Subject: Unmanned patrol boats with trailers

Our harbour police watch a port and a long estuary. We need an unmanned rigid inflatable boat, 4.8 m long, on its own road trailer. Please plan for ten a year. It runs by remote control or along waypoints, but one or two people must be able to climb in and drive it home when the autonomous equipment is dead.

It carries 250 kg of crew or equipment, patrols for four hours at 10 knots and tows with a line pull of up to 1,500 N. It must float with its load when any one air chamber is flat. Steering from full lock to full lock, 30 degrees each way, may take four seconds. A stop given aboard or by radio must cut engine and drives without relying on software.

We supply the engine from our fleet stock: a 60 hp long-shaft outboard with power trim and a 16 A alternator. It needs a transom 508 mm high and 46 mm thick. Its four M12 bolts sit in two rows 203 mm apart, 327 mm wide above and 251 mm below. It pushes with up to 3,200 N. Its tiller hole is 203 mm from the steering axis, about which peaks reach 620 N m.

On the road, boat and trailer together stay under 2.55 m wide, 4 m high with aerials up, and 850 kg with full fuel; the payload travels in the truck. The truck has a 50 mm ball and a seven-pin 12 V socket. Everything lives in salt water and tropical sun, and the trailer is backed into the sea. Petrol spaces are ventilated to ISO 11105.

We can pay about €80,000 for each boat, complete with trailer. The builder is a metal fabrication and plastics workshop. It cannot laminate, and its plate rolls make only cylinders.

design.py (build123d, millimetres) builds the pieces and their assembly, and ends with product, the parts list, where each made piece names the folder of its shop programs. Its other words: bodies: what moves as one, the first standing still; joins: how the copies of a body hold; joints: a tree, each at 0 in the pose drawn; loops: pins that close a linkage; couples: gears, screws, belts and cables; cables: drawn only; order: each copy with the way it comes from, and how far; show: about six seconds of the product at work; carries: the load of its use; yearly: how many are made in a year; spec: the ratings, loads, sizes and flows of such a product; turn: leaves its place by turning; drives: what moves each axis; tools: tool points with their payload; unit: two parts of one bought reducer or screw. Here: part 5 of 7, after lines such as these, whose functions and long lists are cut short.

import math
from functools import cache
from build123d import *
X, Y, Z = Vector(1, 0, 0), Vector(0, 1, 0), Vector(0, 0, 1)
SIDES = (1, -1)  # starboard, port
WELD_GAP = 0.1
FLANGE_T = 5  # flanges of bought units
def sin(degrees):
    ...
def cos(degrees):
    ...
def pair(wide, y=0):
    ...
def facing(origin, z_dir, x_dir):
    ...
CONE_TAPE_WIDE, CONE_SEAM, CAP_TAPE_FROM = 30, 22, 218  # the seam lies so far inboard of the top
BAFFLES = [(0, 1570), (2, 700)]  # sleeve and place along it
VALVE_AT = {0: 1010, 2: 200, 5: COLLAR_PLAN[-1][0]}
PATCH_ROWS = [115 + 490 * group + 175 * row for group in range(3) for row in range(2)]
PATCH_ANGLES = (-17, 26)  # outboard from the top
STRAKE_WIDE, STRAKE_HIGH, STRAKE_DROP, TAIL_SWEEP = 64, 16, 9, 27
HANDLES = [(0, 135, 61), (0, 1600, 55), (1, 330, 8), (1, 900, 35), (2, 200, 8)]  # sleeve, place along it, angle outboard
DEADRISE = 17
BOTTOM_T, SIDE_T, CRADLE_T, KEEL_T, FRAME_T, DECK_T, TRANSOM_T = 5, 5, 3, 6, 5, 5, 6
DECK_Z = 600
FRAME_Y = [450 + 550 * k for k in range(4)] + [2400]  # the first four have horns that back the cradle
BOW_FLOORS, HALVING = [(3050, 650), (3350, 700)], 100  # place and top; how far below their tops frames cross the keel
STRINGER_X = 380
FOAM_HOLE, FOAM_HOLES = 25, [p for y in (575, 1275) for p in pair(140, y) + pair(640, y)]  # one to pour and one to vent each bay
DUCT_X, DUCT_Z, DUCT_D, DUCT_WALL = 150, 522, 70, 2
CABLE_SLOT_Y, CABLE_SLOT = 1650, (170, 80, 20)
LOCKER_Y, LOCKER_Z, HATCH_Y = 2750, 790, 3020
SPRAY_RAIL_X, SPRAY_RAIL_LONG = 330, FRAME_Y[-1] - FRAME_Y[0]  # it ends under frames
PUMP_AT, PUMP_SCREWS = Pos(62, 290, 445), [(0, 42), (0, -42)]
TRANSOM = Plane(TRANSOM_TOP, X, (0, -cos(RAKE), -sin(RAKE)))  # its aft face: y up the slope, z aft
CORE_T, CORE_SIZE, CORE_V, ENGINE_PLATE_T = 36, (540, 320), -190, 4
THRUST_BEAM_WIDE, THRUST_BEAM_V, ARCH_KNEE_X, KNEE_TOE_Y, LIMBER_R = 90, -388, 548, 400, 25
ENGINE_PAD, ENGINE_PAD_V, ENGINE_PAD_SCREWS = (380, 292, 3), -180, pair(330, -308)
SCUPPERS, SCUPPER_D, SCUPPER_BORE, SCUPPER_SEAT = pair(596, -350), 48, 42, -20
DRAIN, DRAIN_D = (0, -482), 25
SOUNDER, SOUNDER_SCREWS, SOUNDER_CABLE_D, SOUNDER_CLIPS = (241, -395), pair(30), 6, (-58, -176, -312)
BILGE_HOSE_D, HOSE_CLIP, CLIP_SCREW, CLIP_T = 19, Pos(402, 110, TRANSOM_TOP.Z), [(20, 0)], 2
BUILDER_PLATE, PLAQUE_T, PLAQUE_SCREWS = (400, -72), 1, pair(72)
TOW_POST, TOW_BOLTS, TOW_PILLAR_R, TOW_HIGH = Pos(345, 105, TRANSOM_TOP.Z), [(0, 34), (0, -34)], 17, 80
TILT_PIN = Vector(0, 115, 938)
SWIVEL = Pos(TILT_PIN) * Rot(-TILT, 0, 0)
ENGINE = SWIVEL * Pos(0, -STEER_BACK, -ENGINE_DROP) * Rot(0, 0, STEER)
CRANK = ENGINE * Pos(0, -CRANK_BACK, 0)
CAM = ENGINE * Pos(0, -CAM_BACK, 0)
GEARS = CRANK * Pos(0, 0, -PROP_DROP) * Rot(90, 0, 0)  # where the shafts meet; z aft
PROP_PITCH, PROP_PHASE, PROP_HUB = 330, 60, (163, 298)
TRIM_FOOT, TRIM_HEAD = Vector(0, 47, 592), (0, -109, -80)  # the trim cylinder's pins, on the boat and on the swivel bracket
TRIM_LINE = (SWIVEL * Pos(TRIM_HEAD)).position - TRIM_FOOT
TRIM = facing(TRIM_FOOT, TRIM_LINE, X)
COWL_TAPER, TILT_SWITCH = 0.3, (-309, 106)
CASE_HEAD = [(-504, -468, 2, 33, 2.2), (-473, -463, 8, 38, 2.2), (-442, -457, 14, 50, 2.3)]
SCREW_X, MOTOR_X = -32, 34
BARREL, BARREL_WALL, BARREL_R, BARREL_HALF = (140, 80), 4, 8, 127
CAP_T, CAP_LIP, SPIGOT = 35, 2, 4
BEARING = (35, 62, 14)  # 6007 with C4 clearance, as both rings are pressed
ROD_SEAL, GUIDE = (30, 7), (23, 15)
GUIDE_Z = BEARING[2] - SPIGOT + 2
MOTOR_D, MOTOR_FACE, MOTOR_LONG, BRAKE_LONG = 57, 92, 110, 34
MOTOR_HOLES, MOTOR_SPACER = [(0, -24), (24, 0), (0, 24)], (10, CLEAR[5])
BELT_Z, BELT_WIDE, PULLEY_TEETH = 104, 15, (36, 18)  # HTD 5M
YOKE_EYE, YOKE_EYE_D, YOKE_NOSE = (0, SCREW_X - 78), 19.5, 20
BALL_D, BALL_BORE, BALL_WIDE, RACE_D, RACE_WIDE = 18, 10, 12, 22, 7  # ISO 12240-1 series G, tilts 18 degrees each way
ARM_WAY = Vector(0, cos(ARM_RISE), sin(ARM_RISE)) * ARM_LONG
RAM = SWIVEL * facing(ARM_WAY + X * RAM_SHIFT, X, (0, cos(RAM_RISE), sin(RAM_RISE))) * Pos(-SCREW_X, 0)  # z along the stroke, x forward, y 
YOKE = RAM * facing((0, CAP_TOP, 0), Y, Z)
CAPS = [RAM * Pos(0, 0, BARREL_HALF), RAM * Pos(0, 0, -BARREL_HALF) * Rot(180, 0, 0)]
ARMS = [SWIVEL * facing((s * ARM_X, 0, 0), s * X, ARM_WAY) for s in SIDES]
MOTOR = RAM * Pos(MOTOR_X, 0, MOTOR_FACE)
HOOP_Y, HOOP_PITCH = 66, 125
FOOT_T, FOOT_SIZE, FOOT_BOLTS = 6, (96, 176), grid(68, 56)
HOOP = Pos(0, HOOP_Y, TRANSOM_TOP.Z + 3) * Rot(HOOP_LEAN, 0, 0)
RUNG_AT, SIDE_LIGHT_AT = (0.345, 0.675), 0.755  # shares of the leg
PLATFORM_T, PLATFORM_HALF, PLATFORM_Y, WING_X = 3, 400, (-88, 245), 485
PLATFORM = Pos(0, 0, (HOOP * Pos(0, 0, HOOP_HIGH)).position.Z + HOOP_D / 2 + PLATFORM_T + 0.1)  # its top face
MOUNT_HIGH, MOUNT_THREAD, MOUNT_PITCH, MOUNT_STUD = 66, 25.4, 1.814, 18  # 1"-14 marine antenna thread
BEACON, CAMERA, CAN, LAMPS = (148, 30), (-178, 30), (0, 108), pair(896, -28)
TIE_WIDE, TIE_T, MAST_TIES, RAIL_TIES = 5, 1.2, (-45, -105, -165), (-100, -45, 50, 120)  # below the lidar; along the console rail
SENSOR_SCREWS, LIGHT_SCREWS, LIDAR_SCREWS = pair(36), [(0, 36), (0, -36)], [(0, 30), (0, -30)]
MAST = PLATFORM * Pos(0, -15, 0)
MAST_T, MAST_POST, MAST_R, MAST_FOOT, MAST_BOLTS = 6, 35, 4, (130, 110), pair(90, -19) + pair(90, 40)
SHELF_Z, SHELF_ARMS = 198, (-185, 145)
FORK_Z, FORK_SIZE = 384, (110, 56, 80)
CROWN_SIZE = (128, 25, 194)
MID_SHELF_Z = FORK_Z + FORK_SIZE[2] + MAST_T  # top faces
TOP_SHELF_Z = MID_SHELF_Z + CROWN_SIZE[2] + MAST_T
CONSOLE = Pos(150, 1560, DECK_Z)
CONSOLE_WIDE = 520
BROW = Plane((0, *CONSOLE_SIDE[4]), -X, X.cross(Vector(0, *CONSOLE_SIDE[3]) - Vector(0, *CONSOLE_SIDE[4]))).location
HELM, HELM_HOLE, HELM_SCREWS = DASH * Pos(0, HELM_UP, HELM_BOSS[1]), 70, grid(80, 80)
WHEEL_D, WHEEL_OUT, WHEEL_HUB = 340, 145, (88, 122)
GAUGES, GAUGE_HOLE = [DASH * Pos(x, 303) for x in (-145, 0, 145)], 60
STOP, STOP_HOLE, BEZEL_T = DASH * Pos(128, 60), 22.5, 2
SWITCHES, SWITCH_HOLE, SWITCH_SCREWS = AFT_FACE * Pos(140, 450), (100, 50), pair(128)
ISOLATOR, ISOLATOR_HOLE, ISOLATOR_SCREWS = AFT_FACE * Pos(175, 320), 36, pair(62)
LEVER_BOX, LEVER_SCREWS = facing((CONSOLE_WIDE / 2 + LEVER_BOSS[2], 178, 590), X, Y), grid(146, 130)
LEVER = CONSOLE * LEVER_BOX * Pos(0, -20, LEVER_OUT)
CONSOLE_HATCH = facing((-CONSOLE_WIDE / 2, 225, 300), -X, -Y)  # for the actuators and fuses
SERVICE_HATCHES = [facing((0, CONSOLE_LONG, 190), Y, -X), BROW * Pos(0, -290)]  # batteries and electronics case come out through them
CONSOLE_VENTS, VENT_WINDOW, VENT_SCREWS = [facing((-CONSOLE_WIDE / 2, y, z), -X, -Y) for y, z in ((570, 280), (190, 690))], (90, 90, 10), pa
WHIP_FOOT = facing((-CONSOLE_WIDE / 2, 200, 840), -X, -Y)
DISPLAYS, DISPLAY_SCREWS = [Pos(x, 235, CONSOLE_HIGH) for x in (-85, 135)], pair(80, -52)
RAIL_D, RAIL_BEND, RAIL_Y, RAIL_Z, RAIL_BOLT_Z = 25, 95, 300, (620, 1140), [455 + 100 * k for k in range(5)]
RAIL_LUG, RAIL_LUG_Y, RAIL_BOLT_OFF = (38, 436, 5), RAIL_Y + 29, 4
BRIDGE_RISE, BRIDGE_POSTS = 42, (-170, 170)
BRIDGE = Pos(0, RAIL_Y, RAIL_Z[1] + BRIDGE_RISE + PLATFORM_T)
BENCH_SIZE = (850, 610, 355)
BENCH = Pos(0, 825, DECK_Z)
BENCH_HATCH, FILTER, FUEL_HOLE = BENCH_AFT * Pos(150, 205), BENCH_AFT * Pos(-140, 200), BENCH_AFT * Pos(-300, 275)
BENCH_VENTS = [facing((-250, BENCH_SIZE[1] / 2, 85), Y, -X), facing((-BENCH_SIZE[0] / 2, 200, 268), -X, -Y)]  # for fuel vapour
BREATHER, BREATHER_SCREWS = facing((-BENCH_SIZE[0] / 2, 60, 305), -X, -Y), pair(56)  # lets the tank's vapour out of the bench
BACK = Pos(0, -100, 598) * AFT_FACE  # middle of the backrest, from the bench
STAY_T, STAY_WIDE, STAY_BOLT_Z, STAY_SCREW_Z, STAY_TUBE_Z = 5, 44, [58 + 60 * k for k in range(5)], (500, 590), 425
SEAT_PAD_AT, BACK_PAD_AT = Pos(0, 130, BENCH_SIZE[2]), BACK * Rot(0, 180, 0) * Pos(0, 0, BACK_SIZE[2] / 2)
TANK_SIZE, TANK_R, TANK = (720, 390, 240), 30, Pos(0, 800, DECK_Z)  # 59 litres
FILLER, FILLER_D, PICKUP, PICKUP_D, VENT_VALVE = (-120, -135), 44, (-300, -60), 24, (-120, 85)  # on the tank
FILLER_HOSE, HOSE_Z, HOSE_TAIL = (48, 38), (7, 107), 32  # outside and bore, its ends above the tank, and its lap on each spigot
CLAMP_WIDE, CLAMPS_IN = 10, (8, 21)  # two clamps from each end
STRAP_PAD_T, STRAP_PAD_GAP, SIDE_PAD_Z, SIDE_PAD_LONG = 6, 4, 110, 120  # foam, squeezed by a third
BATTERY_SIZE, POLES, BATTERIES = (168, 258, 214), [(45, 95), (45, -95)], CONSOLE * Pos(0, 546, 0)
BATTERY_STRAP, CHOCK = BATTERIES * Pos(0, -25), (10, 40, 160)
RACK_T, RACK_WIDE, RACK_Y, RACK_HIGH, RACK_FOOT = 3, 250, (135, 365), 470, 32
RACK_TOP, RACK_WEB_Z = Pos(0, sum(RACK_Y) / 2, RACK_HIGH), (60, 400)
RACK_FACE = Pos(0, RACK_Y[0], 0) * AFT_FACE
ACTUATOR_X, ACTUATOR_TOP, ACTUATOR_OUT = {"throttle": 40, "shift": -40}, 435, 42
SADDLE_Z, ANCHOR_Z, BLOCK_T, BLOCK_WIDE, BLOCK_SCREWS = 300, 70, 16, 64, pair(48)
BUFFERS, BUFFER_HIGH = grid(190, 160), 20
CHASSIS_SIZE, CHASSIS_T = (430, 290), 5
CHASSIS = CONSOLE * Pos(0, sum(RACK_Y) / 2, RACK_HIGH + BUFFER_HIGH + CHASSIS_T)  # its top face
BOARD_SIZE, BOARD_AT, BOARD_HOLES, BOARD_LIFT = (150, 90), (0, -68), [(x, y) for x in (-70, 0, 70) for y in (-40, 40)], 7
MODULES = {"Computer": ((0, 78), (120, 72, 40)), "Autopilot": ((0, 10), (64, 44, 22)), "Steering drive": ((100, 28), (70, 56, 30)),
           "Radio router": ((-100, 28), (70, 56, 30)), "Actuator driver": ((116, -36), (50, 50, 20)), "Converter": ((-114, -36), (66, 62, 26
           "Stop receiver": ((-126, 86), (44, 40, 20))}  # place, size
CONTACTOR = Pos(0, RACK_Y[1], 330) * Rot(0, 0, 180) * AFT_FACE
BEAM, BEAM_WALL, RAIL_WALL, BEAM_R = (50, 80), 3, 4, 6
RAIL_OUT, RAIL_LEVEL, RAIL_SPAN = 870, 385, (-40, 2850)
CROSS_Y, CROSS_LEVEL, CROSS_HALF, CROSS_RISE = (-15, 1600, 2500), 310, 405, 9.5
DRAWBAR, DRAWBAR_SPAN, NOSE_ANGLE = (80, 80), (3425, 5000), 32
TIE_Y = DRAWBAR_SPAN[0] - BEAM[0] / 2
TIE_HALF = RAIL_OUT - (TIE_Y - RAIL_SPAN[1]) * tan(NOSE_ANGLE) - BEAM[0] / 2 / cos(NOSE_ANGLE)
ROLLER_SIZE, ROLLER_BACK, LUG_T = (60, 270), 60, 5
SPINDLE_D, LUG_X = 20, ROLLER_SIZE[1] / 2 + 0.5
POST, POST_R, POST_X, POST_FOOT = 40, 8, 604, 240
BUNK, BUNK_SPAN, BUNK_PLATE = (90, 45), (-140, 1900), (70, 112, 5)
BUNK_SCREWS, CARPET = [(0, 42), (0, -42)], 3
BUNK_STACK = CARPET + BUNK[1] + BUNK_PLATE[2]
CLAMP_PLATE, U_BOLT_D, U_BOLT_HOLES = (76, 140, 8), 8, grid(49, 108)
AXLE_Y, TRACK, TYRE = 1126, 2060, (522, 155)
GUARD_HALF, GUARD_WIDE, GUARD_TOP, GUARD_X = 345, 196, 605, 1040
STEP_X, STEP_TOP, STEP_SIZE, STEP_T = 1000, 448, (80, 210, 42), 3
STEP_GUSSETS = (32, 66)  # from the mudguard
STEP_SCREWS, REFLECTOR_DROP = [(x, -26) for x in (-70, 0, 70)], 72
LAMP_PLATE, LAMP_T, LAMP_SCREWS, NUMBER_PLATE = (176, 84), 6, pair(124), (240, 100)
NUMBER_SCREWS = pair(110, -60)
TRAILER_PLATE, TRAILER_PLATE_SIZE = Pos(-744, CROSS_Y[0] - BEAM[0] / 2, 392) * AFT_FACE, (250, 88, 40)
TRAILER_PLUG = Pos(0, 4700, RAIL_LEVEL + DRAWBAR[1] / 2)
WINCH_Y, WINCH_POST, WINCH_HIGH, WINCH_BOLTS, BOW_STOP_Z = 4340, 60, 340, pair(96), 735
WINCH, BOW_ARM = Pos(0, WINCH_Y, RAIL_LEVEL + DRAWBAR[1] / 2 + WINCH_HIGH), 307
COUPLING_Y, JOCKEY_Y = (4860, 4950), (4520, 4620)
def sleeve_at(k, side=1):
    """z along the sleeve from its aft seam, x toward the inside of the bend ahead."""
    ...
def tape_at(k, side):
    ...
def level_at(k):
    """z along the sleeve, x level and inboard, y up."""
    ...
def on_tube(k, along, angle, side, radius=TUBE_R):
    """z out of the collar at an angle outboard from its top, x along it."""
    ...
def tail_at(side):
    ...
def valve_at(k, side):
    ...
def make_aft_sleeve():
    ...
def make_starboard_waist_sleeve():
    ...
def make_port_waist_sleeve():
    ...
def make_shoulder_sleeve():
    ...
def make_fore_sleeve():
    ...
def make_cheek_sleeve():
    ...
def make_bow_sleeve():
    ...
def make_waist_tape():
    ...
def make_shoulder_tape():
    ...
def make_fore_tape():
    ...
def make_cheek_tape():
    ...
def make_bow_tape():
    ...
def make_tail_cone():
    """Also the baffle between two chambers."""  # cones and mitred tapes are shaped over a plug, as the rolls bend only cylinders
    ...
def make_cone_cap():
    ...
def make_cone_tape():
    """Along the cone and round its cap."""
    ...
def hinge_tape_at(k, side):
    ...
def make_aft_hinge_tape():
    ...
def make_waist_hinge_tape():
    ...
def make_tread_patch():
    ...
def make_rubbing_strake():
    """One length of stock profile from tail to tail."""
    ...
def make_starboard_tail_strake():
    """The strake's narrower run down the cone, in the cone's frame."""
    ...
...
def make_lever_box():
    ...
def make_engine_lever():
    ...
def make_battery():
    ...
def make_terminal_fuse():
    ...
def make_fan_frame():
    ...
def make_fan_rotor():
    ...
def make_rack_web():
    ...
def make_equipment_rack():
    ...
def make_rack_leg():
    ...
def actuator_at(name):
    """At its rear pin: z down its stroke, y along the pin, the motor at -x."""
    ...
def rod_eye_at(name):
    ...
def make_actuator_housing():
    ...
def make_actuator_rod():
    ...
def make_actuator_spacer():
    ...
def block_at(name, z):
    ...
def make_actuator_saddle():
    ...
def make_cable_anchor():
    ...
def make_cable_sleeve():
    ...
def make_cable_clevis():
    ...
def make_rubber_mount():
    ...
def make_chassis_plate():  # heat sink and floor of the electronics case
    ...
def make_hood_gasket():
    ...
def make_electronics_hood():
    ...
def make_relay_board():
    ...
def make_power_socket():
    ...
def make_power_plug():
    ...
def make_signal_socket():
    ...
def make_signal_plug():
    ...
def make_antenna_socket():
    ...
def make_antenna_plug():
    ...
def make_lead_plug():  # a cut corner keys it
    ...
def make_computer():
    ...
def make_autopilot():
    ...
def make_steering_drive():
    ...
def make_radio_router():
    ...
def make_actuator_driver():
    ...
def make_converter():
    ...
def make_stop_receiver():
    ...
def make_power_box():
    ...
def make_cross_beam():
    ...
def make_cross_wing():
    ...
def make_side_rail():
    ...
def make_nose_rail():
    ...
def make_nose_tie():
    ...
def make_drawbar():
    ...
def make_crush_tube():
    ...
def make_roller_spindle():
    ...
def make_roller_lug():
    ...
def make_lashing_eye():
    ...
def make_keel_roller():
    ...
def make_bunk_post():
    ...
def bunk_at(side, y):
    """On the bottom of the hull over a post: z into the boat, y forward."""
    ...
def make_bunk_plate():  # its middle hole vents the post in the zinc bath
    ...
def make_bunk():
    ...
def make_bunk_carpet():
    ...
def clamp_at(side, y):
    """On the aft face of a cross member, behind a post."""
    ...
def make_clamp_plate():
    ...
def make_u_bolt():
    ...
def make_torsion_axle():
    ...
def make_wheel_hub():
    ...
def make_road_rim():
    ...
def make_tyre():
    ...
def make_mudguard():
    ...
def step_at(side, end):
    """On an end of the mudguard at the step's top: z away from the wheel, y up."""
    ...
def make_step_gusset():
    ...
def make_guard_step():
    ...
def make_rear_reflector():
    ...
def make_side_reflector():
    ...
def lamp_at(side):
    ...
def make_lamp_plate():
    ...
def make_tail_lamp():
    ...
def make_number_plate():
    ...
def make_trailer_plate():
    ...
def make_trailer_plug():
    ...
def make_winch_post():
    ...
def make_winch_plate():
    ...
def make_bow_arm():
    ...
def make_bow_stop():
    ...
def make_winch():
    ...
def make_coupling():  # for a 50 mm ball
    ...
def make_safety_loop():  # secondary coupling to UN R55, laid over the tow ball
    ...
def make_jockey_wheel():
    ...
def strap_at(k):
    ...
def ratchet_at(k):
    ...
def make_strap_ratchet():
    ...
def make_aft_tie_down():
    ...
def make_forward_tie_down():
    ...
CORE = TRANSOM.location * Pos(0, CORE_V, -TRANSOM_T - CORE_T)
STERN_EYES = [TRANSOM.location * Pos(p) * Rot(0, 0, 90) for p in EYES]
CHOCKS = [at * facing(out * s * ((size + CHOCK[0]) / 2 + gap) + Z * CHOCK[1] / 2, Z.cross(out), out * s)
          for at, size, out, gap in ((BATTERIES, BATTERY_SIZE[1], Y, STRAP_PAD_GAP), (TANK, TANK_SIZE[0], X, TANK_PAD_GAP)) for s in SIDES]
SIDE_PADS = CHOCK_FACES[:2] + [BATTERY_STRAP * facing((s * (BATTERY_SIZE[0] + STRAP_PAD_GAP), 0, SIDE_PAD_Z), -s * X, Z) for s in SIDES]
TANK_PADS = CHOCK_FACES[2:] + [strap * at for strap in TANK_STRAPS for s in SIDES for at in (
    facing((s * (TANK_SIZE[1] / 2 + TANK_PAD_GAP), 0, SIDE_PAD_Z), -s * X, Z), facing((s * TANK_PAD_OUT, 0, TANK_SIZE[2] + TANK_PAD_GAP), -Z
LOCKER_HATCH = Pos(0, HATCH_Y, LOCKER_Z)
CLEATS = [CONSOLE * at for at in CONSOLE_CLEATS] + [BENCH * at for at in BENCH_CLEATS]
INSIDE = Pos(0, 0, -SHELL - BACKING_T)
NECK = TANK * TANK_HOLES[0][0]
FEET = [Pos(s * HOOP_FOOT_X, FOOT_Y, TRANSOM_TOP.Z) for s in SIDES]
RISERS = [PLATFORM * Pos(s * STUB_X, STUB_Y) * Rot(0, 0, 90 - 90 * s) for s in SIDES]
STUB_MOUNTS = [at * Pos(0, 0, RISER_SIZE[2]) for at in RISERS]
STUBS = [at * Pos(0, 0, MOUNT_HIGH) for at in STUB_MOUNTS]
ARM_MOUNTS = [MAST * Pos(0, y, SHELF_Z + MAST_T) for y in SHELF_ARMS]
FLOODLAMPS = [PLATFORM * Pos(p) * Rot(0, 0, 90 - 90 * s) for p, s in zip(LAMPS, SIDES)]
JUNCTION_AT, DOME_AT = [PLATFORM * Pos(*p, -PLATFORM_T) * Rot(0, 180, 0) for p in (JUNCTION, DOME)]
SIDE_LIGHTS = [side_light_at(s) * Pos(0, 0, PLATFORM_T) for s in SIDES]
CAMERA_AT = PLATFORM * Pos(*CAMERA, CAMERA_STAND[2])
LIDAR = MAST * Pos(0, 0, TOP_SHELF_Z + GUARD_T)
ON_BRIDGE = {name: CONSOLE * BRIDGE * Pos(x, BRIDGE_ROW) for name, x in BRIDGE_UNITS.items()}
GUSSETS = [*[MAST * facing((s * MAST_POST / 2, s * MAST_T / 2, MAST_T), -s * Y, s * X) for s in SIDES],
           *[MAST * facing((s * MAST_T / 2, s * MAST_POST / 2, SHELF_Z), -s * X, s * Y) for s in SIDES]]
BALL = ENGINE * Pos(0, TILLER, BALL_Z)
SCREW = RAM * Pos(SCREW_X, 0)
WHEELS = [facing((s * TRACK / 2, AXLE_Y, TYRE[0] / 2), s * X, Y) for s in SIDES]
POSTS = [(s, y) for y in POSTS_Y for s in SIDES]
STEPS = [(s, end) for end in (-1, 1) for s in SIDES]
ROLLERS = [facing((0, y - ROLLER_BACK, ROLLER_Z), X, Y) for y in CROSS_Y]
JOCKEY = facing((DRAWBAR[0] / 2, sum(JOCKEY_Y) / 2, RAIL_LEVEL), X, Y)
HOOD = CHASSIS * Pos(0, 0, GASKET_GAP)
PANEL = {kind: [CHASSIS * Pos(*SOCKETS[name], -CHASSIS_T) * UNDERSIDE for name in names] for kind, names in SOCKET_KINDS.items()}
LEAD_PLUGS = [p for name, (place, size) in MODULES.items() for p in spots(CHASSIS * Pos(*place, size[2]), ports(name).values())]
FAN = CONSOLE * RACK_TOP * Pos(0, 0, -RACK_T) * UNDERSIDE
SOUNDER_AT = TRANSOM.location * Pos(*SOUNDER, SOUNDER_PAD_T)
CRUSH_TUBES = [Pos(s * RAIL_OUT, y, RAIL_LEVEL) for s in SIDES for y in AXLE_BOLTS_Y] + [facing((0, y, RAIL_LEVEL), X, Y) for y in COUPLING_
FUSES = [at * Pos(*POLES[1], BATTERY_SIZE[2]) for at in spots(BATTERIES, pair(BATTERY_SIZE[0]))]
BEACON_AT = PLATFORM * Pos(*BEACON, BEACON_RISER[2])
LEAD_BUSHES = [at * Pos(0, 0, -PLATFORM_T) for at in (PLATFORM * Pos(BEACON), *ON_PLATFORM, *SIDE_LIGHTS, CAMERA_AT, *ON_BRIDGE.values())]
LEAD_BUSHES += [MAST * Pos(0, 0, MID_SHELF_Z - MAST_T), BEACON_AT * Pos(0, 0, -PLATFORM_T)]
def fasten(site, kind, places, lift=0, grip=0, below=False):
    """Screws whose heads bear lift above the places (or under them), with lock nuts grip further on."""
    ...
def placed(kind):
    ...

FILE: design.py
fasten("drawbar", "Hex bolt M12x110", spots(JOCKEY, pair(JOCKEY_Y[1] - JOCKEY_Y[0])), FLANGE_T, DRAWBAR[0] + FLANGE_T)


def each(places, piece):
    return [at * piece for at in places]


if __name__ == "__main__":
    assembly = Compound(children=[
        lengthwise(0, KEEL_T).location * make_keel(),  # Keel-1
        athwart(FRAME_Y[0], FRAME_T).location * make_well_frame(),  # Well frame-1
        athwart(FRAME_Y[1], FRAME_T).location * make_bench_frame(),  # Bench frame-1
        athwart(FRAME_Y[2], FRAME_T).location * make_console_frame(),  # Console frame-1
        athwart(FRAME_Y[3], FRAME_T).location * make_battery_frame(),  # Battery frame-1
        athwart(FRAME_Y[4], FRAME_T).location * make_shoulder_frame(),  # Shoulder frame-1
        athwart(BOW_FLOORS[0][0], FRAME_T).location * make_locker_floor(),  # Locker floor-1
        athwart(BOW_FLOORS[1][0], FRAME_T).location * make_forefoot_floor(),  # Forefoot floor-1
        *each([lengthwise(s * STRINGER_X, FRAME_T).location for s in SIDES], make_stringer()),  # Stringer
        *each([lengthwise(s * STRINGER_X, FRAME_T).location for s in SIDES], make_transom_knee()),  # Transom knee
        *each([lengthwise(s * ARCH_KNEE_X, FRAME_T).location for s in SIDES], make_arch_knee()),  # Arch knee
        TRANSOM.location * facing((0, THRUST_BEAM_V, -TRANSOM_T - WELD_GAP), Y, X) * make_thrust_beam(),  # Thrust beam-1
        bottom_frame().location * make_starboard_bottom(),  # Starboard bottom-1
        port_place(bottom_frame().location) * make_port_bottom(),  # Port bottom-1
        *each([facing((s * SPRAY_RAIL_X, FRAME_Y[0], bottom_z(SPRAY_RAIL_X) - (BOTTOM_T + SPRAY_RAIL[1] / 2) / cos(DEADRISE)), Y, (cos(DEADRISE), 0, s * sin(DEADRISE))) for s in SIDES], make_spray_rail()),  # Spray rail
        *each([side_at(0, s) for s in SIDES], make_aft_side()),  # Aft side
        *each([side_at(1, s) for s in SIDES], make_waist_side()),  # Waist side
        *each([side_at(2, s) for s in SIDES], make_shoulder_side()),  # Shoulder side
        *each([side_at(3, s) for s in SIDES], make_fore_side()),  # Fore side
        *each([side_at(4, s) for s in SIDES], make_cheek_side()),  # Cheek side
        level_at(0) * make_starboard_aft_cradle(),  # Starboard aft cradle-1
        level_at(1) * make_starboard_waist_cradle(),  # Starboard waist cradle-1
        level_at(2) * make_starboard_shoulder_cradle(),  # Starboard shoulder cradle-1
        level_at(3) * make_starboard_fore_cradle(),  # Starboard fore cradle-1
        level_at(4) * make_starboard_cheek_cradle(),  # Starboard cheek cradle-1
        level_at(5) * make_bow_cradle(),  # Bow cradle-1
        port_place(level_at(0)) * make_port_aft_cradle(),  # Port aft cradle-1
        port_place(level_at(1)) * make_port_waist_cradle(),  # Port waist cradle-1
        port_place(level_at(2)) * make_port_shoulder_cradle(),  # Port shoulder cradle-1
        port_place(level_at(3)) * make_port_fore_cradle(),  # Port fore cradle-1
        port_place(level_at(4)) * make_port_cheek_cradle(),  # Port cheek cradle-1
        TRANSOM.location * make_transom(),  # Transom-1
        CORE * make_transom_core(),  # Transom core-1
        TRANSOM.location * Pos(0, ENGINE_PAD_V) * make_engine_pad(),  # Engine pad-1
        CORE * Pos(0, 0, -ENGINE_PLATE_T) * make_engine_plate(),  # Engine plate-1
        Pos(0, 0, DECK_Z - DECK_T) * make_deck(),  # Deck-1
        athwart(LOCKER_Y, FRAME_T).location * make_locker_bulkhead(),  # Locker bulkhead-1
        Pos(0, 0, LOCKER_Z - FRAME_T) * make_locker_top(),  # Locker top-1
        *each([facing((s * DUCT_X, FRAME_Y[0] - 12, DUCT_Z), Y, X) for s in SIDES], make_cable_duct()),  # Cable duct
        *each([facing((s * DUCT_X, FRAME_Y[0] - 12, DUCT_Z), Y, X) for s in SIDES], make_duct_bush()),  # Duct bush
        Pos(CONSOLE.position.X, CABLE_SLOT_Y, DECK_Z) * make_slot_edging(),  # Slot edging-1
        *each(CLEATS, make_deck_cleat()),  # Deck cleat
        *each([at * INSIDE for at in CLEATS], make_cleat_backing()),  # Cleat backing
        *each([CONSOLE * at * INSIDE for at in RAIL_SEATS], make_rail_backing()),  # Rail backing
        *each([BENCH * at * INSIDE for at in STAY_SEATS], make_stay_backing()),  # Stay backing
        CONSOLE * HELM * INSIDE * make_helm_backing(),  # Helm backing-1
        *each(CHOCKS, make_deck_chock()),  # Deck chock
        PUMP_AT * make_pump_pad(),  # Pump pad-1
        PUMP_AT * make_bilge_pump(),  # Bilge pump-1
        *each(spots(Pos(0, 0, DECK_Z), FOAM_HOLES), make_deck_plug()),  # Deck plug
        *each([Pos(0, (a + b) / 2) * Rot(0, 0, turn) for a, b in zip(FRAME_Y[:2], FRAME_Y[1:]) for turn in (0, 180)], make_buoyancy_foam()),  # Buoyancy foam
        *each([LOCKER_HATCH, BENCH * BENCH_HATCH, CONSOLE * CONSOLE_HATCH], make_hatch()),  # Hatch
        *each([CONSOLE * at for at in SERVICE_HATCHES], make_service_hatch()),  # Service hatch
        *each([CONSOLE * at for at in CONSOLE_VENTS] + [BENCH * at for at in BENCH_VENTS], make_louvre_vent()),  # Louvre vent
        HOSE_CLIP * make_hose_clip(),  # Hose clip-1
        *each(STERN_EYES, make_stern_eye()),  # Stern eye
        *each(spots(TRANSOM.location, SCUPPERS), make_scupper()),  # Scupper
        *each(spots(TRANSOM.location, SCUPPERS), make_scupper_flap()),  # Scupper flap
        *each([TRANSOM.location * Pos(SOUNDER[0], v) for v in SOUNDER_CLIPS], make_cable_clip()),  # Cable clip
        TRANSOM.location * Pos(DRAIN) * make_drain_plug(),  # Drain plug-1
        TRANSOM.location * Pos(SOUNDER) * make_sounder_pad(),  # Sounder pad-1
        SOUNDER_AT * make_echo_sounder(),  # Echo sounder-1
        TRANSOM.location * Pos(BUILDER_PLATE) * make_builder_plate(),  # Builder plate-1
        TOW_POST * make_tow_post_foot(),  # Tow post foot-1
        *each(spots(TOW_POST * Pos(0, 0, FOOT_T), TOW_PILLARS), make_tow_post_pillar()),  # Tow post pillar
        TOW_POST * Pos(0, 0, FOOT_T + TOW_HIGH) * make_tow_post_disc(),  # Tow post disc-1
        TOW_POST * Pos(0, 0, 2 * FOOT_T + TOW_HIGH) * make_tow_post_head(),  # Tow post head-1

        *each([sleeve_at(0, s) for s in SIDES], make_aft_sleeve()),  # Aft sleeve
        sleeve_at(1) * make_starboard_waist_sleeve(),  # Starboard waist sleeve-1
        sleeve_at(1, -1) * make_port_waist_sleeve(),  # Port waist sleeve-1
        *each([sleeve_at(2, s) for s in SIDES], make_shoulder_sleeve()),  # Shoulder sleeve
        *each([sleeve_at(3, s) for s in SIDES], make_fore_sleeve()),  # Fore sleeve
        *each([sleeve_at(4, s) for s in SIDES], make_cheek_sleeve()),  # Cheek sleeve
        sleeve_at(5) * make_bow_sleeve(),  # Bow sleeve-1
        *each([tape_at(1, s) for s in SIDES], make_waist_tape()),  # Waist tape
        *each([tape_at(2, s) for s in SIDES], make_shoulder_tape()),  # Shoulder tape
        *each([tape_at(3, s) for s in SIDES], make_fore_tape()),  # Fore tape
        *each([tape_at(4, s) for s in SIDES], make_cheek_tape()),  # Cheek tape
        *each([tape_at(5, s) for s in SIDES], make_bow_tape()),  # Bow tape
        *each([*map(tail_at, SIDES), *[sleeve_at(k, s) * Pos(0, 0, along) * UNDERSIDE for k, along in BAFFLES for s in SIDES]], make_tail_cone()),  # Tail cone
        *each(map(tail_at, SIDES), make_cone_cap()),  # Cone cap
        *each([tail_at(s) * Rot(0, 0, s * CONE_SEAM) for s in SIDES], make_cone_tape()),  # Cone tape
        *each([hinge_tape_at(0, s) for s in SIDES], make_aft_hinge_tape()),  # Aft hinge tape
        *each([hinge_tape_at(1, s) for s in SIDES], make_waist_hinge_tape()),  # Waist hinge tape
        *each([valve_at(k, s) for k in VALVE_AT for s in SIDES][:5], make_inflation_valve()),  # Inflation valve
        *each([on_tube(0, along, angle, s, 0) for s in SIDES for along in PATCH_ROWS for angle in PATCH_ANGLES], make_tread_patch()),  # Tread patch
        *each([on_tube(*place, s) for s in SIDES for place in HANDLES], make_grab_handle()),  # Grab handle
        Pos() * make_rubbing_strake(),  # Rubbing strake-1
        tail_at(1) * Rot(0, 0, -STRAKE_DROP) * make_starboard_tail_strake(),  # Starboard tail strake-1
        tail_at(-1) * Rot(0, 0, STRAKE_DROP) * make_port_tail_strake(),  # Port tail strake-1

        Pos(TILT_PIN) * make_starboard_clamp_bracket(),  # Starboard clamp bracket-1
        Pos(TILT_PIN) * make_port_clamp_bracket(),  # Port clamp bracket-1
        facing(TILT_PIN, X, Y) * make_tilt_tube(),  # Tilt tube-1
        facing(TRIM_FOOT, X, Y) * make_trim_foot_pin(),  # Trim foot pin-1
        Pos(0, TRIM_FOOT.Y, TILT_PIN.Z + BRACKET_FOOT.Z) * make_anode(),  # Anode-1
        *each(map(anode_strap_at, SIDES), make_anode_strap()),  # Anode strap
        SWIVEL * make_tilt_lever(),  # Tilt lever-1
        SWIVEL * make_swivel_bracket(),  # Swivel bracket-1
        SWIVEL * facing(TRIM_HEAD, X, Y) * make_trim_head_pin(),  # Trim head pin-1
        TRIM * make_trim_cylinder(),  # Trim cylinder-1
        TRIM * Pos(-47, 0) * make_trim_motor(),  # Trim motor-1
        TRIM * Pos(0, 0, TRIM_LINE.length) * make_trim_rod(),  # Trim rod-1
        ENGINE * make_steering_bracket(),  # Steering bracket-1
        ENGINE * make_leg(),  # Leg-1
        *each([ENGINE * at for at in MOUNT_COVERS], make_mount_cover()),  # Mount cover
        ENGINE * make_apron(),  # Apron-1
        ENGINE * make_oil_sump(),  # Oil sump-1
        ENGINE * make_bottom_cowl(),  # Bottom cowl-1
        ENGINE * facing((0, *TILT_SWITCH), X, Y) * make_tilt_button(),  # Tilt button-1
        ENGINE * make_flush_fitting(),  # Flush fitting-1
        ENGINE * make_cowl_latch(),  # Cowl latch-1
        ENGINE * make_cowl_seal(),  # Cowl seal-1
        ENGINE * make_top_cowl(),  # Top cowl-1
        ENGINE * make_cylinder_block(),  # Cylinder block-1
        ENGINE * make_intake_manifold(),  # Intake manifold-1
        ENGINE * Pos(10, -5) * make_starter_motor(),  # Starter motor-1
        ENGINE * facing((58, -290, 150), X, Y) * make_oil_filter(),  # Oil filter-1
        *each([ENGINE * facing((58, -290, z), X, Y) for z in (240, 320)], make_ignition_coil()),  # Ignition coil
        ENGINE * facing((80, -140, 290), X, Y) * make_engine_controller(),  # Engine controller-1
        CRANK * make_crankshaft(),  # Crankshaft-1
        CAM * make_camshaft(),  # Camshaft-1
        CAM * Rot(0, 0, 90) * make_cam_belt(),  # Cam belt-1
        ENGINE * make_gearcase(),  # Gearcase-1
        ENGINE * Pos(0, -440, CASE_HEAD[0][0] - 6) * make_trim_tab(),  # Trim tab-1
        CRANK * make_water_pump(),  # Water pump-1
        CRANK * make_drive_shaft_bearing(),  # Drive shaft bearing-1
        CRANK * make_pinion(),  # Pinion-1
        *each([GEARS * UNDERSIDE, GEARS], make_bevel_gear()),  # Bevel gear
        *each([GEARS * UNDERSIDE, GEARS], make_gear_bearing()),  # Gear bearing
        GEARS * make_clutch_dog(),  # Clutch dog-1
        GEARS * make_bearing_carrier(),  # Bearing carrier-1
        GEARS * make_propeller_seal(),  # Propeller seal-1
        GEARS * make_propeller_shaft(),  # Propeller shaft-1
        GEARS * Rot(0, 0, PROP_PHASE) * make_propeller(),  # Propeller-1

        SWIVEL * facing((0, 0, 0), X, Y) * make_support_rod(),  # Support rod-1
        *each([at * UNDERSIDE for at in ARMS], make_rod_spacer()),  # Rod spacer
        *each(ARMS, make_support_arm()),  # Support arm
        SWIVEL * facing(ARM_WAY, X, ARM_WAY) * make_ram_shaft(),  # Ram shaft-1
        SCREW * make_screw_tube(),  # Screw tube-1
        RAM * Pos(0, 0, -BARREL_HALF) * make_ram_barrel(),  # Ram barrel-1
        CAPS[0] * make_ram_drive_cap(),  # Ram drive cap-1
        CAPS[1] * make_ram_cable_cap(),  # Ram cable cap-1
        *each([at * Pos(SCREW_X, 0, -SPIGOT) for at in CAPS], make_bearing_inner_ring()),  # Bearing inner ring
        *each([at * Pos(SCREW_X, 0, -SPIGOT) for at in CAPS], make_bearing_outer_ring()),  # Bearing outer ring
        *each([at * Pos(SCREW_X, 0, CAP_T - ROD_SEAL[1]) for at in CAPS], make_rod_seal()),  # Rod seal
        *each([at * Pos(SCREW_X, 0, BEARING[2] - SPIGOT) for at in CAPS], make_bearing_shim()),  # Bearing shim
        *each(CAPS, make_cap_seal()),  # Cap seal
        SCREW * Pos(0, 0, BELT_Z) * make_screw_pulley(),  # Screw pulley-1
        RAM * Pos(MOTOR_X, 0, BELT_Z) * make_motor_pulley(),  # Motor pulley-1
        SCREW * Pos(0, 0, BELT_Z) * make_ram_belt(),  # Ram belt-1
        MOTOR * make_steering_stator(),  # Steering stator-1
        MOTOR * make_steering_rotor(),  # Steering rotor-1
        MOTOR * make_steering_brake(),  # Steering brake-1
        MOTOR * Pos(0, 0, -MOTOR_LONG - BRAKE_LONG) * make_steering_encoder(),  # Steering encoder-1
        *each(spots(MOTOR, MOTOR_HOLES), make_motor_spacer()),  # Motor spacer
        YOKE * make_ram_yoke(),  # Ram yoke-1
        YOKE * Pos(*YOKE_EYE, RACE_WIDE / 2) * make_tiller_race(),  # Tiller race-1
        BALL * make_tiller_ball(),  # Tiller ball-1
        *each([BALL * turn * Pos(0, 0, BALL_WIDE / 2) for turn in (UNDERSIDE, Pos())], make_tiller_bush()),  # Tiller bush
        *each([at * Pos(SCREW_X, 0, GUIDE_Z) for at in CAPS], make_guide_bush()),  # Guide bush
        CAPS[0] * Pos(MOTOR_X, 0, CAP_T) * make_screw_plug(),  # Screw plug-1
        CAPS[1] * Pos(MOTOR_X, 0, CAP_T) * make_cable_gland(),  # Cable gland-1

        *each([Pos(0, y) * HOOP for y in (0, HOOP_PITCH)], make_arch_hoop()),  # Arch hoop
        *each(FEET, make_arch_foot()),  # Arch foot
        *each([rung_at(s, share) for s in SIDES for share in RUNG_AT], make_arch_rung()),  # Arch rung
        *each(map(side_light_at, SIDES), make_side_light_plate()),  # Side light plate
        *each(SIDE_LIGHTS, make_side_light()),  # Side light
        PLATFORM * make_arch_platform(),  # Arch platform-1
        *each(RISERS, make_mount_riser()),  # Mount riser

        PLATFORM * Pos(CAMERA) * make_camera_stand(),  # Camera stand-1
        *each(LEAD_BUSHES, make_lead_bush()),  # Lead bush
        PLATFORM * Pos(CAMERA) * Pos(SENSOR_SCREWS[0]) * make_camera_grommet(),  # Camera grommet-1
        *each([at * Pos(0, 0, FOOT_T) for at in FEET], make_harness_grommet()),  # Harness grommet
        *each(STUB_MOUNTS + ARM_MOUNTS, make_ratchet_mount()),  # Ratchet mount
        *each(STUBS, make_stub_post()),  # Stub post
        *each(STUBS, make_antenna_clamp()),  # Antenna clamp
        *each([at * ANTENNA for at in STUBS], make_long_antenna()),  # Long antenna
        PLATFORM * Pos(BEACON) * make_beacon_riser(),  # Beacon riser-1
        BEACON_AT * make_beacon(),  # Beacon-1
        CAMERA_AT * make_thermal_camera(),  # Thermal camera-1
        PLATFORM * Pos(CAN) * make_can_antenna(),  # Can antenna-1
        *each(FLOODLAMPS, make_floodlamp()),  # Floodlamp
        JUNCTION_AT * make_junction_box(),  # Junction box-1
        DOME_AT * make_dome_camera(),  # Dome camera-1
        MAST * make_mast_foot(),  # Mast foot-1
        MAST * Pos(0, 0, MAST_T) * make_mast_post(),  # Mast post-1
        *each(GUSSETS, make_mast_gusset()),  # Mast gusset
        MAST * Pos(0, 0, SHELF_Z) * make_mast_arm(),  # Mast arm-1
        MAST * Pos(0, 0, FORK_Z + FORK_SIZE[2]) * UNDERSIDE * make_mast_fork(),  # Mast fork-1
        MAST * Pos(0, 0, MID_SHELF_Z - MAST_T) * make_mast_shelf(),  # Mast shelf-1
        MAST * Pos(0, 0, MID_SHELF_Z) * make_mast_crown(),  # Mast crown-1
        MAST * Pos(0, 0, TOP_SHELF_Z - MAST_T) * make_lidar_plate(),  # Lidar plate-1
        MAST * Pos(0, 0, TOP_SHELF_Z) * make_lidar_guard(),  # Lidar guard-1
        LIDAR * make_lidar(),  # Lidar-1
        *each([LIDAR * Pos(CROWN_SIZE[0] / 2 - MAST_T, 0, z) for z in MAST_TIES], make_mast_tie()),  # Mast tie
        MAST * Pos(0, 0, MID_SHELF_Z) * make_all_round_light(),  # All-round light-1
        ARM_MOUNTS[0] * Pos(0, 0, MOUNT_HIGH) * make_satellite_antenna(),  # Satellite antenna-1
        ARM_MOUNTS[1] * Pos(0, 0, MOUNT_HIGH) * make_weather_sensor(),  # Weather sensor-1

        CONSOLE * make_console(),  # Console-1
        CONSOLE * Pos(0, RAIL_Y) * make_console_rail(),  # Console rail-1
        *each([CONSOLE * facing((x, RAIL_Y, RAIL_Z[1]), X, Y) for x in RAIL_TIES], make_rail_tie()),  # Rail tie
        *each([CONSOLE * facing((s * CONSOLE_WIDE / 2, RAIL_LUG_Y, RAIL_BOLT_Z[2]), s * X, Y) for s in SIDES], make_rail_lug()),  # Rail lug
        *each([CONSOLE * Pos(x, RAIL_Y, RAIL_Z[1]) for x in BRIDGE_POSTS], make_bridge_post()),  # Bridge post
        CONSOLE * BRIDGE * Pos(0, 0, -PLATFORM_T) * make_bridge_plate(),  # Bridge plate-1
        CONSOLE * BROW * make_windscreen(),  # Windscreen-1
        ON_BRIDGE["Bow camera"] * make_bow_camera(),  # Bow camera-1
        ON_BRIDGE["Bow camera"] * make_camera_base(),  # Camera base-1
        ON_BRIDGE["Compass"] * make_compass(),  # Compass-1
        ON_BRIDGE["Link whip"] * make_link_whip(),  # Link whip-1
        CONSOLE * WHIP_FOOT * make_radio_whip(),  # Radio whip-1
        CONSOLE * DISPLAYS[0] * make_chart_plotter(),  # Chart plotter-1
        CONSOLE * DISPLAYS[1] * make_radio_display(),  # Radio display-1
        *each([CONSOLE * at for at in GAUGES], make_gauge()),  # Gauge
        *each([CONSOLE * at for at in GAUGES], make_gauge_nut()),  # Gauge nut
        CONSOLE * STOP * make_stop_button(),  # Stop button-1
        CONSOLE * STOP * make_stop_bezel(),  # Stop bezel-1
        CONSOLE * STOP * make_stop_button_nut(),  # Stop button nut-1
        CONSOLE * SWITCHES * make_switch_panel(),  # Switch panel-1
        CONSOLE * ISOLATOR * make_battery_isolator(),  # Battery isolator-1
        CONSOLE * HELM * make_helm_unit(),  # Helm unit-1
        CONSOLE * HELM * make_helm_shaft(),  # Helm shaft-1
        CONSOLE * HELM * make_wheel_spokes(),  # Wheel spokes-1
        CONSOLE * HELM * make_wheel_rim(),  # Wheel rim-1
        CONSOLE * HELM * Pos(0, 0, WHEEL_OUT) * make_wheel_cap(),  # Wheel cap-1
        CONSOLE * LEVER_BOX * make_lever_box(),  # Lever box-1
        LEVER * make_engine_lever(),  # Engine lever-1
        BENCH * make_bench(),  # Bench-1
        BENCH * BACK * make_backrest(),  # Backrest-1
        *each([BENCH * facing((s * BENCH_SIZE[0] / 2, BACK.position.Y, 0), s * X, s * Y) for s in SIDES], make_backrest_stay()),  # Backrest stay
        BENCH * facing((-BENCH_SIZE[0] / 2, BACK.position.Y, STAY_TUBE_Z), X, Y) * make_stay_tube(),  # Stay tube-1
        BENCH * SEAT_PAD_AT * make_seat_board(),  # Seat board-1
        BENCH * SEAT_PAD_AT * make_seat_foam(),  # Seat foam-1
        BENCH * SEAT_PAD_AT * make_seat_cover(),  # Seat cover-1
        BENCH * BACK_PAD_AT * make_back_board(),  # Back board-1
        BENCH * BACK_PAD_AT * make_back_foam(),  # Back foam-1
        BENCH * BACK_PAD_AT * make_back_cover(),  # Back cover-1
        TANK * make_fuel_tank(),  # Fuel tank-1
        *each(TANK_STRAPS, make_tank_strap()),  # Tank strap
        *each(TANK_PADS, make_tank_pad()),  # Tank pad
        BATTERY_STRAP * Pos(0, 0, BATTERY_SIZE[2] + STRAP_PAD_GAP - STRAP_PAD_T) * make_strap_pad(),  # Strap pad-1
        *each(SIDE_PADS, make_side_pad()),  # Side pad
        NECK * make_filler_seal(),  # Filler seal-1
        NECK * make_tank_neck(),  # Tank neck-1
        NECK * make_filler_hose(),  # Filler hose-1
        *each([NECK * Pos(0, 0, end + s * z) for end, s in zip(HOSE_Z, SIDES) for z in CLAMPS_IN[::s]], make_hose_clamp()),  # Hose clamp
        *each([TANK * at for at, _ in TANK_HOLES[1:]], make_pickup_seal()),  # Pickup seal
        TANK * TANK_HOLES[2][0] * make_vent_valve(),  # Vent valve-1
        BENCH * BREATHER * make_tank_breather(),  # Tank breather-1
        BENCH * FILLER_AT * make_fuel_filler(),  # Fuel filler-1
        TANK * Pos(*PICKUP, TANK_SIZE[2]) * make_fuel_pickup(),  # Fuel pickup-1
        BENCH * FILTER * make_fuel_filter(),  # Fuel filter-1

        *each(spots(BATTERIES, pair(BATTERY_SIZE[0])), make_battery()),  # Battery
        FUSES[0] * make_terminal_fuse(),  # Start fuse-1
        FUSES[1] * make_terminal_fuse(),  # House fuse-1
        BATTERY_STRAP * make_battery_strap(),  # Battery strap-1
        CONSOLE * make_equipment_rack(),  # Equipment rack-1
        CONSOLE * make_rack_leg(),  # Rack leg-1
        CONSOLE * facing((-RACK_T / 2, sum(RACK_Y) / 2, sum(RACK_WEB_Z) / 2), X, Y) * make_rack_web(),  # Rack web-1
        FAN * make_fan_frame(),  # Fan frame-1
        FAN * make_fan_rotor(),  # Fan rotor-1
        CONSOLE * CONTACTOR * make_power_box(),  # Power box-1
        *each(map(actuator_at, ACTUATOR_X), make_actuator_housing()),  # Actuator housing
        *each(map(rod_eye_at, ACTUATOR_X), make_actuator_rod()),  # Actuator rod
        *each([CONSOLE * RACK_FACE * Pos(x, ACTUATOR_TOP) for x in ACTUATOR_X.values()], make_actuator_spacer()),  # Actuator spacer
        *each([block_at(name, SADDLE_Z) for name in ACTUATOR_X], make_actuator_saddle()),  # Actuator saddle
        *each([block_at(name, ANCHOR_Z) for name in ACTUATOR_X], make_cable_anchor()),  # Cable anchor
        *each([block_at(name, ANCHOR_Z) * Pos(0, ACTUATOR_OUT, BLOCK_T) for name in ACTUATOR_X], make_cable_sleeve()),  # Cable sleeve
        *each(map(rod_eye_at, ACTUATOR_X), make_cable_clevis()),  # Cable clevis
        *each(spots(CHASSIS * Pos(0, 0, -CHASSIS_T - BUFFER_HIGH), BUFFERS), make_rubber_mount()),  # Rubber mount
        CHASSIS * Pos(0, 0, -CHASSIS_T) * make_chassis_plate(),  # Chassis plate-1
        CHASSIS * make_hood_gasket(),  # Hood gasket-1
        HOOD * make_electronics_hood(),  # Electronics hood-1
        CHASSIS * Pos(*BOARD_AT, BOARD_LIFT) * make_relay_board(),  # Relay board-1
        CHASSIS * Pos(MODULES["Computer"][0]) * make_computer(),  # Computer-1
        CHASSIS * Pos(MODULES["Autopilot"][0]) * make_autopilot(),  # Autopilot-1
        CHASSIS * Pos(MODULES["Steering drive"][0]) * make_steering_drive(),  # Steering drive-1
        CHASSIS * Pos(MODULES["Radio router"][0]) * make_radio_router(),  # Radio router-1
        CHASSIS * Pos(MODULES["Actuator driver"][0]) * make_actuator_driver(),  # Actuator driver-1
        CHASSIS * Pos(MODULES["Converter"][0]) * make_converter(),  # Converter-1
        CHASSIS * Pos(MODULES["Stop receiver"][0]) * make_stop_receiver(),  # Stop receiver-1
        *each(LEAD_PLUGS, make_lead_plug()),  # Lead plug
        *each(PANEL["Power"], make_power_socket()),  # Power socket
        *each(PANEL["Power"], make_power_plug()),  # Power plug
        *each(PANEL["Signal"], make_signal_socket()),  # Signal socket
        *each(PANEL["Signal"], make_signal_plug()),  # Signal plug
        *each(PANEL["Antenna"], make_antenna_socket()),  # Antenna socket
        *each(PANEL["Antenna"], make_antenna_plug()),  # Antenna plug

        *each([facing((-CROSS_HALF, y, CROSS_LEVEL), X, Y) for y in CROSS_Y], make_cross_beam()),  # Cross beam
        *each([facing((s * CROSS_HALF, y, CROSS_LEVEL), (s * cos(CROSS_RISE), 0, sin(CROSS_RISE)), s * Y) for y in CROSS_Y for s in SIDES], make_cross_wing()),  # Cross wing
        *each([facing((s * RAIL_OUT, RAIL_SPAN[0], RAIL_LEVEL), Y, -s * X) for s in SIDES], make_side_rail()),  # Side rail
        *each([Pos(s * RAIL_OUT, RAIL_SPAN[1], RAIL_LEVEL) * Rot(0, 0, s * NOSE_ANGLE) * facing((0, 0, 0), Y, -s * X) for s in SIDES], make_nose_rail()),  # Nose rail
        facing((-TIE_HALF, TIE_Y, RAIL_LEVEL), X, Y) * make_nose_tie(),  # Nose tie-1
        facing((0, DRAWBAR_SPAN[0], RAIL_LEVEL), Y, X) * make_drawbar(),  # Drawbar-1
        *each(CRUSH_TUBES, make_crush_tube()),  # Crush tube
        *each([at * Pos(0, 0, z) for at in ROLLERS for z in (LUG_X, -LUG_X - LUG_T)], make_roller_lug()),  # Roller lug
        *each(ROLLERS, make_keel_roller()),  # Keel roller
        *each(ROLLERS, make_roller_spindle()),  # Roller spindle
        *each([facing((s * (CROSS_HALF - 20) - LUG_T / 2, CROSS_Y[0], CROSS_LEVEL + BEAM[1] / 2), X, Y) for s in SIDES], make_lashing_eye()),  # Lashing eye
        *each([facing((s * POST_X, y, POST_FOOT), Z, s * X) for s, y in POSTS], make_bunk_post()),  # Bunk post
        *each([bunk_at(s, y) * Pos(0, 0, -BUNK_STACK) for s, y in POSTS], make_bunk_plate()),  # Bunk plate
        *each([clamp_at(s, y) for s, y in POSTS], make_clamp_plate()),  # Clamp plate
        *each([clamp_at(s, y) * Pos(0, z) for s, y in POSTS for _, z in U_BOLT_HOLES[::2]], make_u_bolt()),  # U-bolt
        *each([bunk_at(s, 0) * facing((0, 0, -CARPET - BUNK[1] / 2), Y, -X) for s in SIDES], make_bunk()),  # Bunk
        *each([bunk_at(s, 0) * facing((0, 0, -CARPET - BUNK[1] / 2), Y, -X) for s in SIDES], make_bunk_carpet()),  # Bunk carpet
        Pos(0, AXLE_Y, TYRE[0] / 2) * make_torsion_axle(),  # Torsion axle-1
        *each(WHEELS, make_wheel_hub()),  # Wheel hub
        *each(WHEELS, make_road_rim()),  # Road rim
        *each(WHEELS, make_tyre()),  # Tyre
        *each([Pos(s * GUARD_X, AXLE_Y) * Rot(0, 0, 90 - 90 * s) for s in SIDES], make_mudguard()),  # Mudguard
        *each([step_at(s, end) for s, end in STEPS], make_guard_step()),  # Guard step
        *each([facing((s * (RAIL_OUT + BEAM[0] / 2), AXLE_Y + end * (GUARD_HALF + off), STEP_TOP - STEP_T), -s * Y, s * X) for off in STEP_GUSSETS for s, end in STEPS], make_step_gusset()),  # Step gusset
        *each([step_at(s, -1) * Pos(0, -REFLECTOR_DROP, STEP_SIZE[0]) for s in SIDES], make_rear_reflector()),  # Rear reflector
        *each([facing((s * (RAIL_OUT + BEAM[0] / 2), 70, RAIL_LEVEL), s * X, Y) for s in SIDES], make_side_reflector()),  # Side reflector
        *each(map(lamp_at, SIDES), make_lamp_plate()),  # Lamp plate
        *each([lamp_at(s) * Pos(0, 0, LAMP_T) for s in SIDES], make_tail_lamp()),  # Tail lamp
        lamp_at(1) * Pos(0, NUMBER_SCREWS[0][1] + 12 - NUMBER_PLATE[1] / 2, LAMP_T) * make_number_plate(),  # Number plate-1
        TRAILER_PLATE * make_trailer_plate(),  # Trailer plate-1
        TRAILER_PLUG * make_trailer_plug(),  # Trailer plug-1
        WINCH * Pos(0, 0, -WINCH_HIGH) * make_winch_post(),  # Winch post-1
        WINCH * make_winch_plate(),  # Winch plate-1
        WINCH * Pos(0, 0, LUG_T) * make_winch(),  # Winch-1
        facing((0, WINCH_Y - WINCH_POST / 2, BOW_STOP_Z), -Y, X) * make_bow_arm(),  # Bow arm-1
        facing((0, WINCH_Y - WINCH_POST / 2 - BOW_ARM, BOW_STOP_Z), -Y, X) * make_bow_stop(),  # Bow stop-1
        Pos(0, DRAWBAR_SPAN[1], RAIL_LEVEL) * make_coupling(),  # Coupling-1
        Pos(0, COUPLING_Y[1], RAIL_LEVEL) * make_safety_loop(),  # Safety loop-1
        JOCKEY * make_jockey_wheel(),  # Jockey wheel-1
        strap_at(0) * make_aft_tie_down(),  # Aft tie-down-1
        strap_at(1) * make_forward_tie_down(),  # Forward tie-down-1
        *each(map(ratchet_at, (0, 1)), make_strap_ratchet()),  # Strap ratchet

        *placed("Button screw M3x6"),  # Button screw M3x6
        *placed("Button screw M4x10"),  # Button screw M4x10
        *placed("Button screw M4x12"),  # Button screw M4x12
        *placed("Button screw M4x6"),  # Button screw M4x6
        *placed("Button screw M4x8"),  # Button screw M4x8
        *placed("Button screw M5x10"),  # Button screw M5x10
        *placed("Button screw M5x12"),  # Button screw M5x12
        *placed("Button screw M5x16"),  # Button screw M5x16
        *placed("Button screw M5x20"),  # Button screw M5x20
        *placed("Button screw M5x8"),  # Button screw M5x8
        *placed("Button screw M6x10"),  # Button screw M6x10
        *placed("Button screw M6x12"),  # Button screw M6x12
        *placed("Button screw M6x16"),  # Button screw M6x16
        *placed("Button screw M6x25"),  # Button screw M6x25
        *placed("Cap screw M5x80"),  # Cap screw M5x80
        *placed("Cap screw M6x35"),  # Cap screw M6x35
        *placed("Cap screw M6x65"),  # Cap screw M6x65
        *placed("Clinch nut M6"),  # Clinch nut M6
        *placed("Coach screw M8x35"),  # Coach screw M8x35
        *placed("Dome nut M6"),  # Dome nut M6
        *placed("Hex bolt M10x20"),  # Hex bolt M10x20
        *placed("Hex bolt M10x25"),  # Hex bolt M10x25
        *placed("Hex bolt M10x40"),  # Hex bolt M10x40
        *placed("Hex bolt M12x110"),  # Hex bolt M12x110
        *placed("Hex bolt M12x80"),  # Hex bolt M12x80
        *placed("Hex bolt M6x12"),  # Hex bolt M6x12
        *placed("Hex bolt M6x20"),  # Hex bolt M6x20
        *placed("Hex bolt M8x25"),  # Hex bolt M8x25
        *placed("Hex bolt M8x30"),  # Hex bolt M8x30
        *placed("Insert M6x6"),  # Insert M6x6
        *placed("Large washer M6"),  # Large washer M6
        *placed("Lock nut M12"),  # Lock nut M12
        *placed("Lock nut M4"),  # Lock nut M4
        *placed("Lock nut M5"),  # Lock nut M5
        *placed("Lock nut M6"),  # Lock nut M6
        *placed("Lock nut M8"),  # Lock nut M8
        *placed("Sealing washer M5"),  # Sealing washer M5
        *placed("Sealing washer M6"),  # Sealing washer M6
        *placed("Standoff M3x12"),  # Standoff M3x12
        *placed("Standoff M4x8"),  # Standoff M4x8
        *placed("Thin nut M10"),  # Thin nut M10
        *placed("Tie rod M6x340"),  # Tie rod M6x340
        *placed("Washer M12"),  # Washer M12
        *placed("Wheel bolt M12x20"),  # Wheel bolt M12x20
    ])


# ---- Product
def copies(name, numbers):
    return [f"{name}-{n}" for n in (range(1, numbers + 1) if isinstance(numbers, int) else numbers)]


def one(*names):
    return [name + "-1" for name in names]
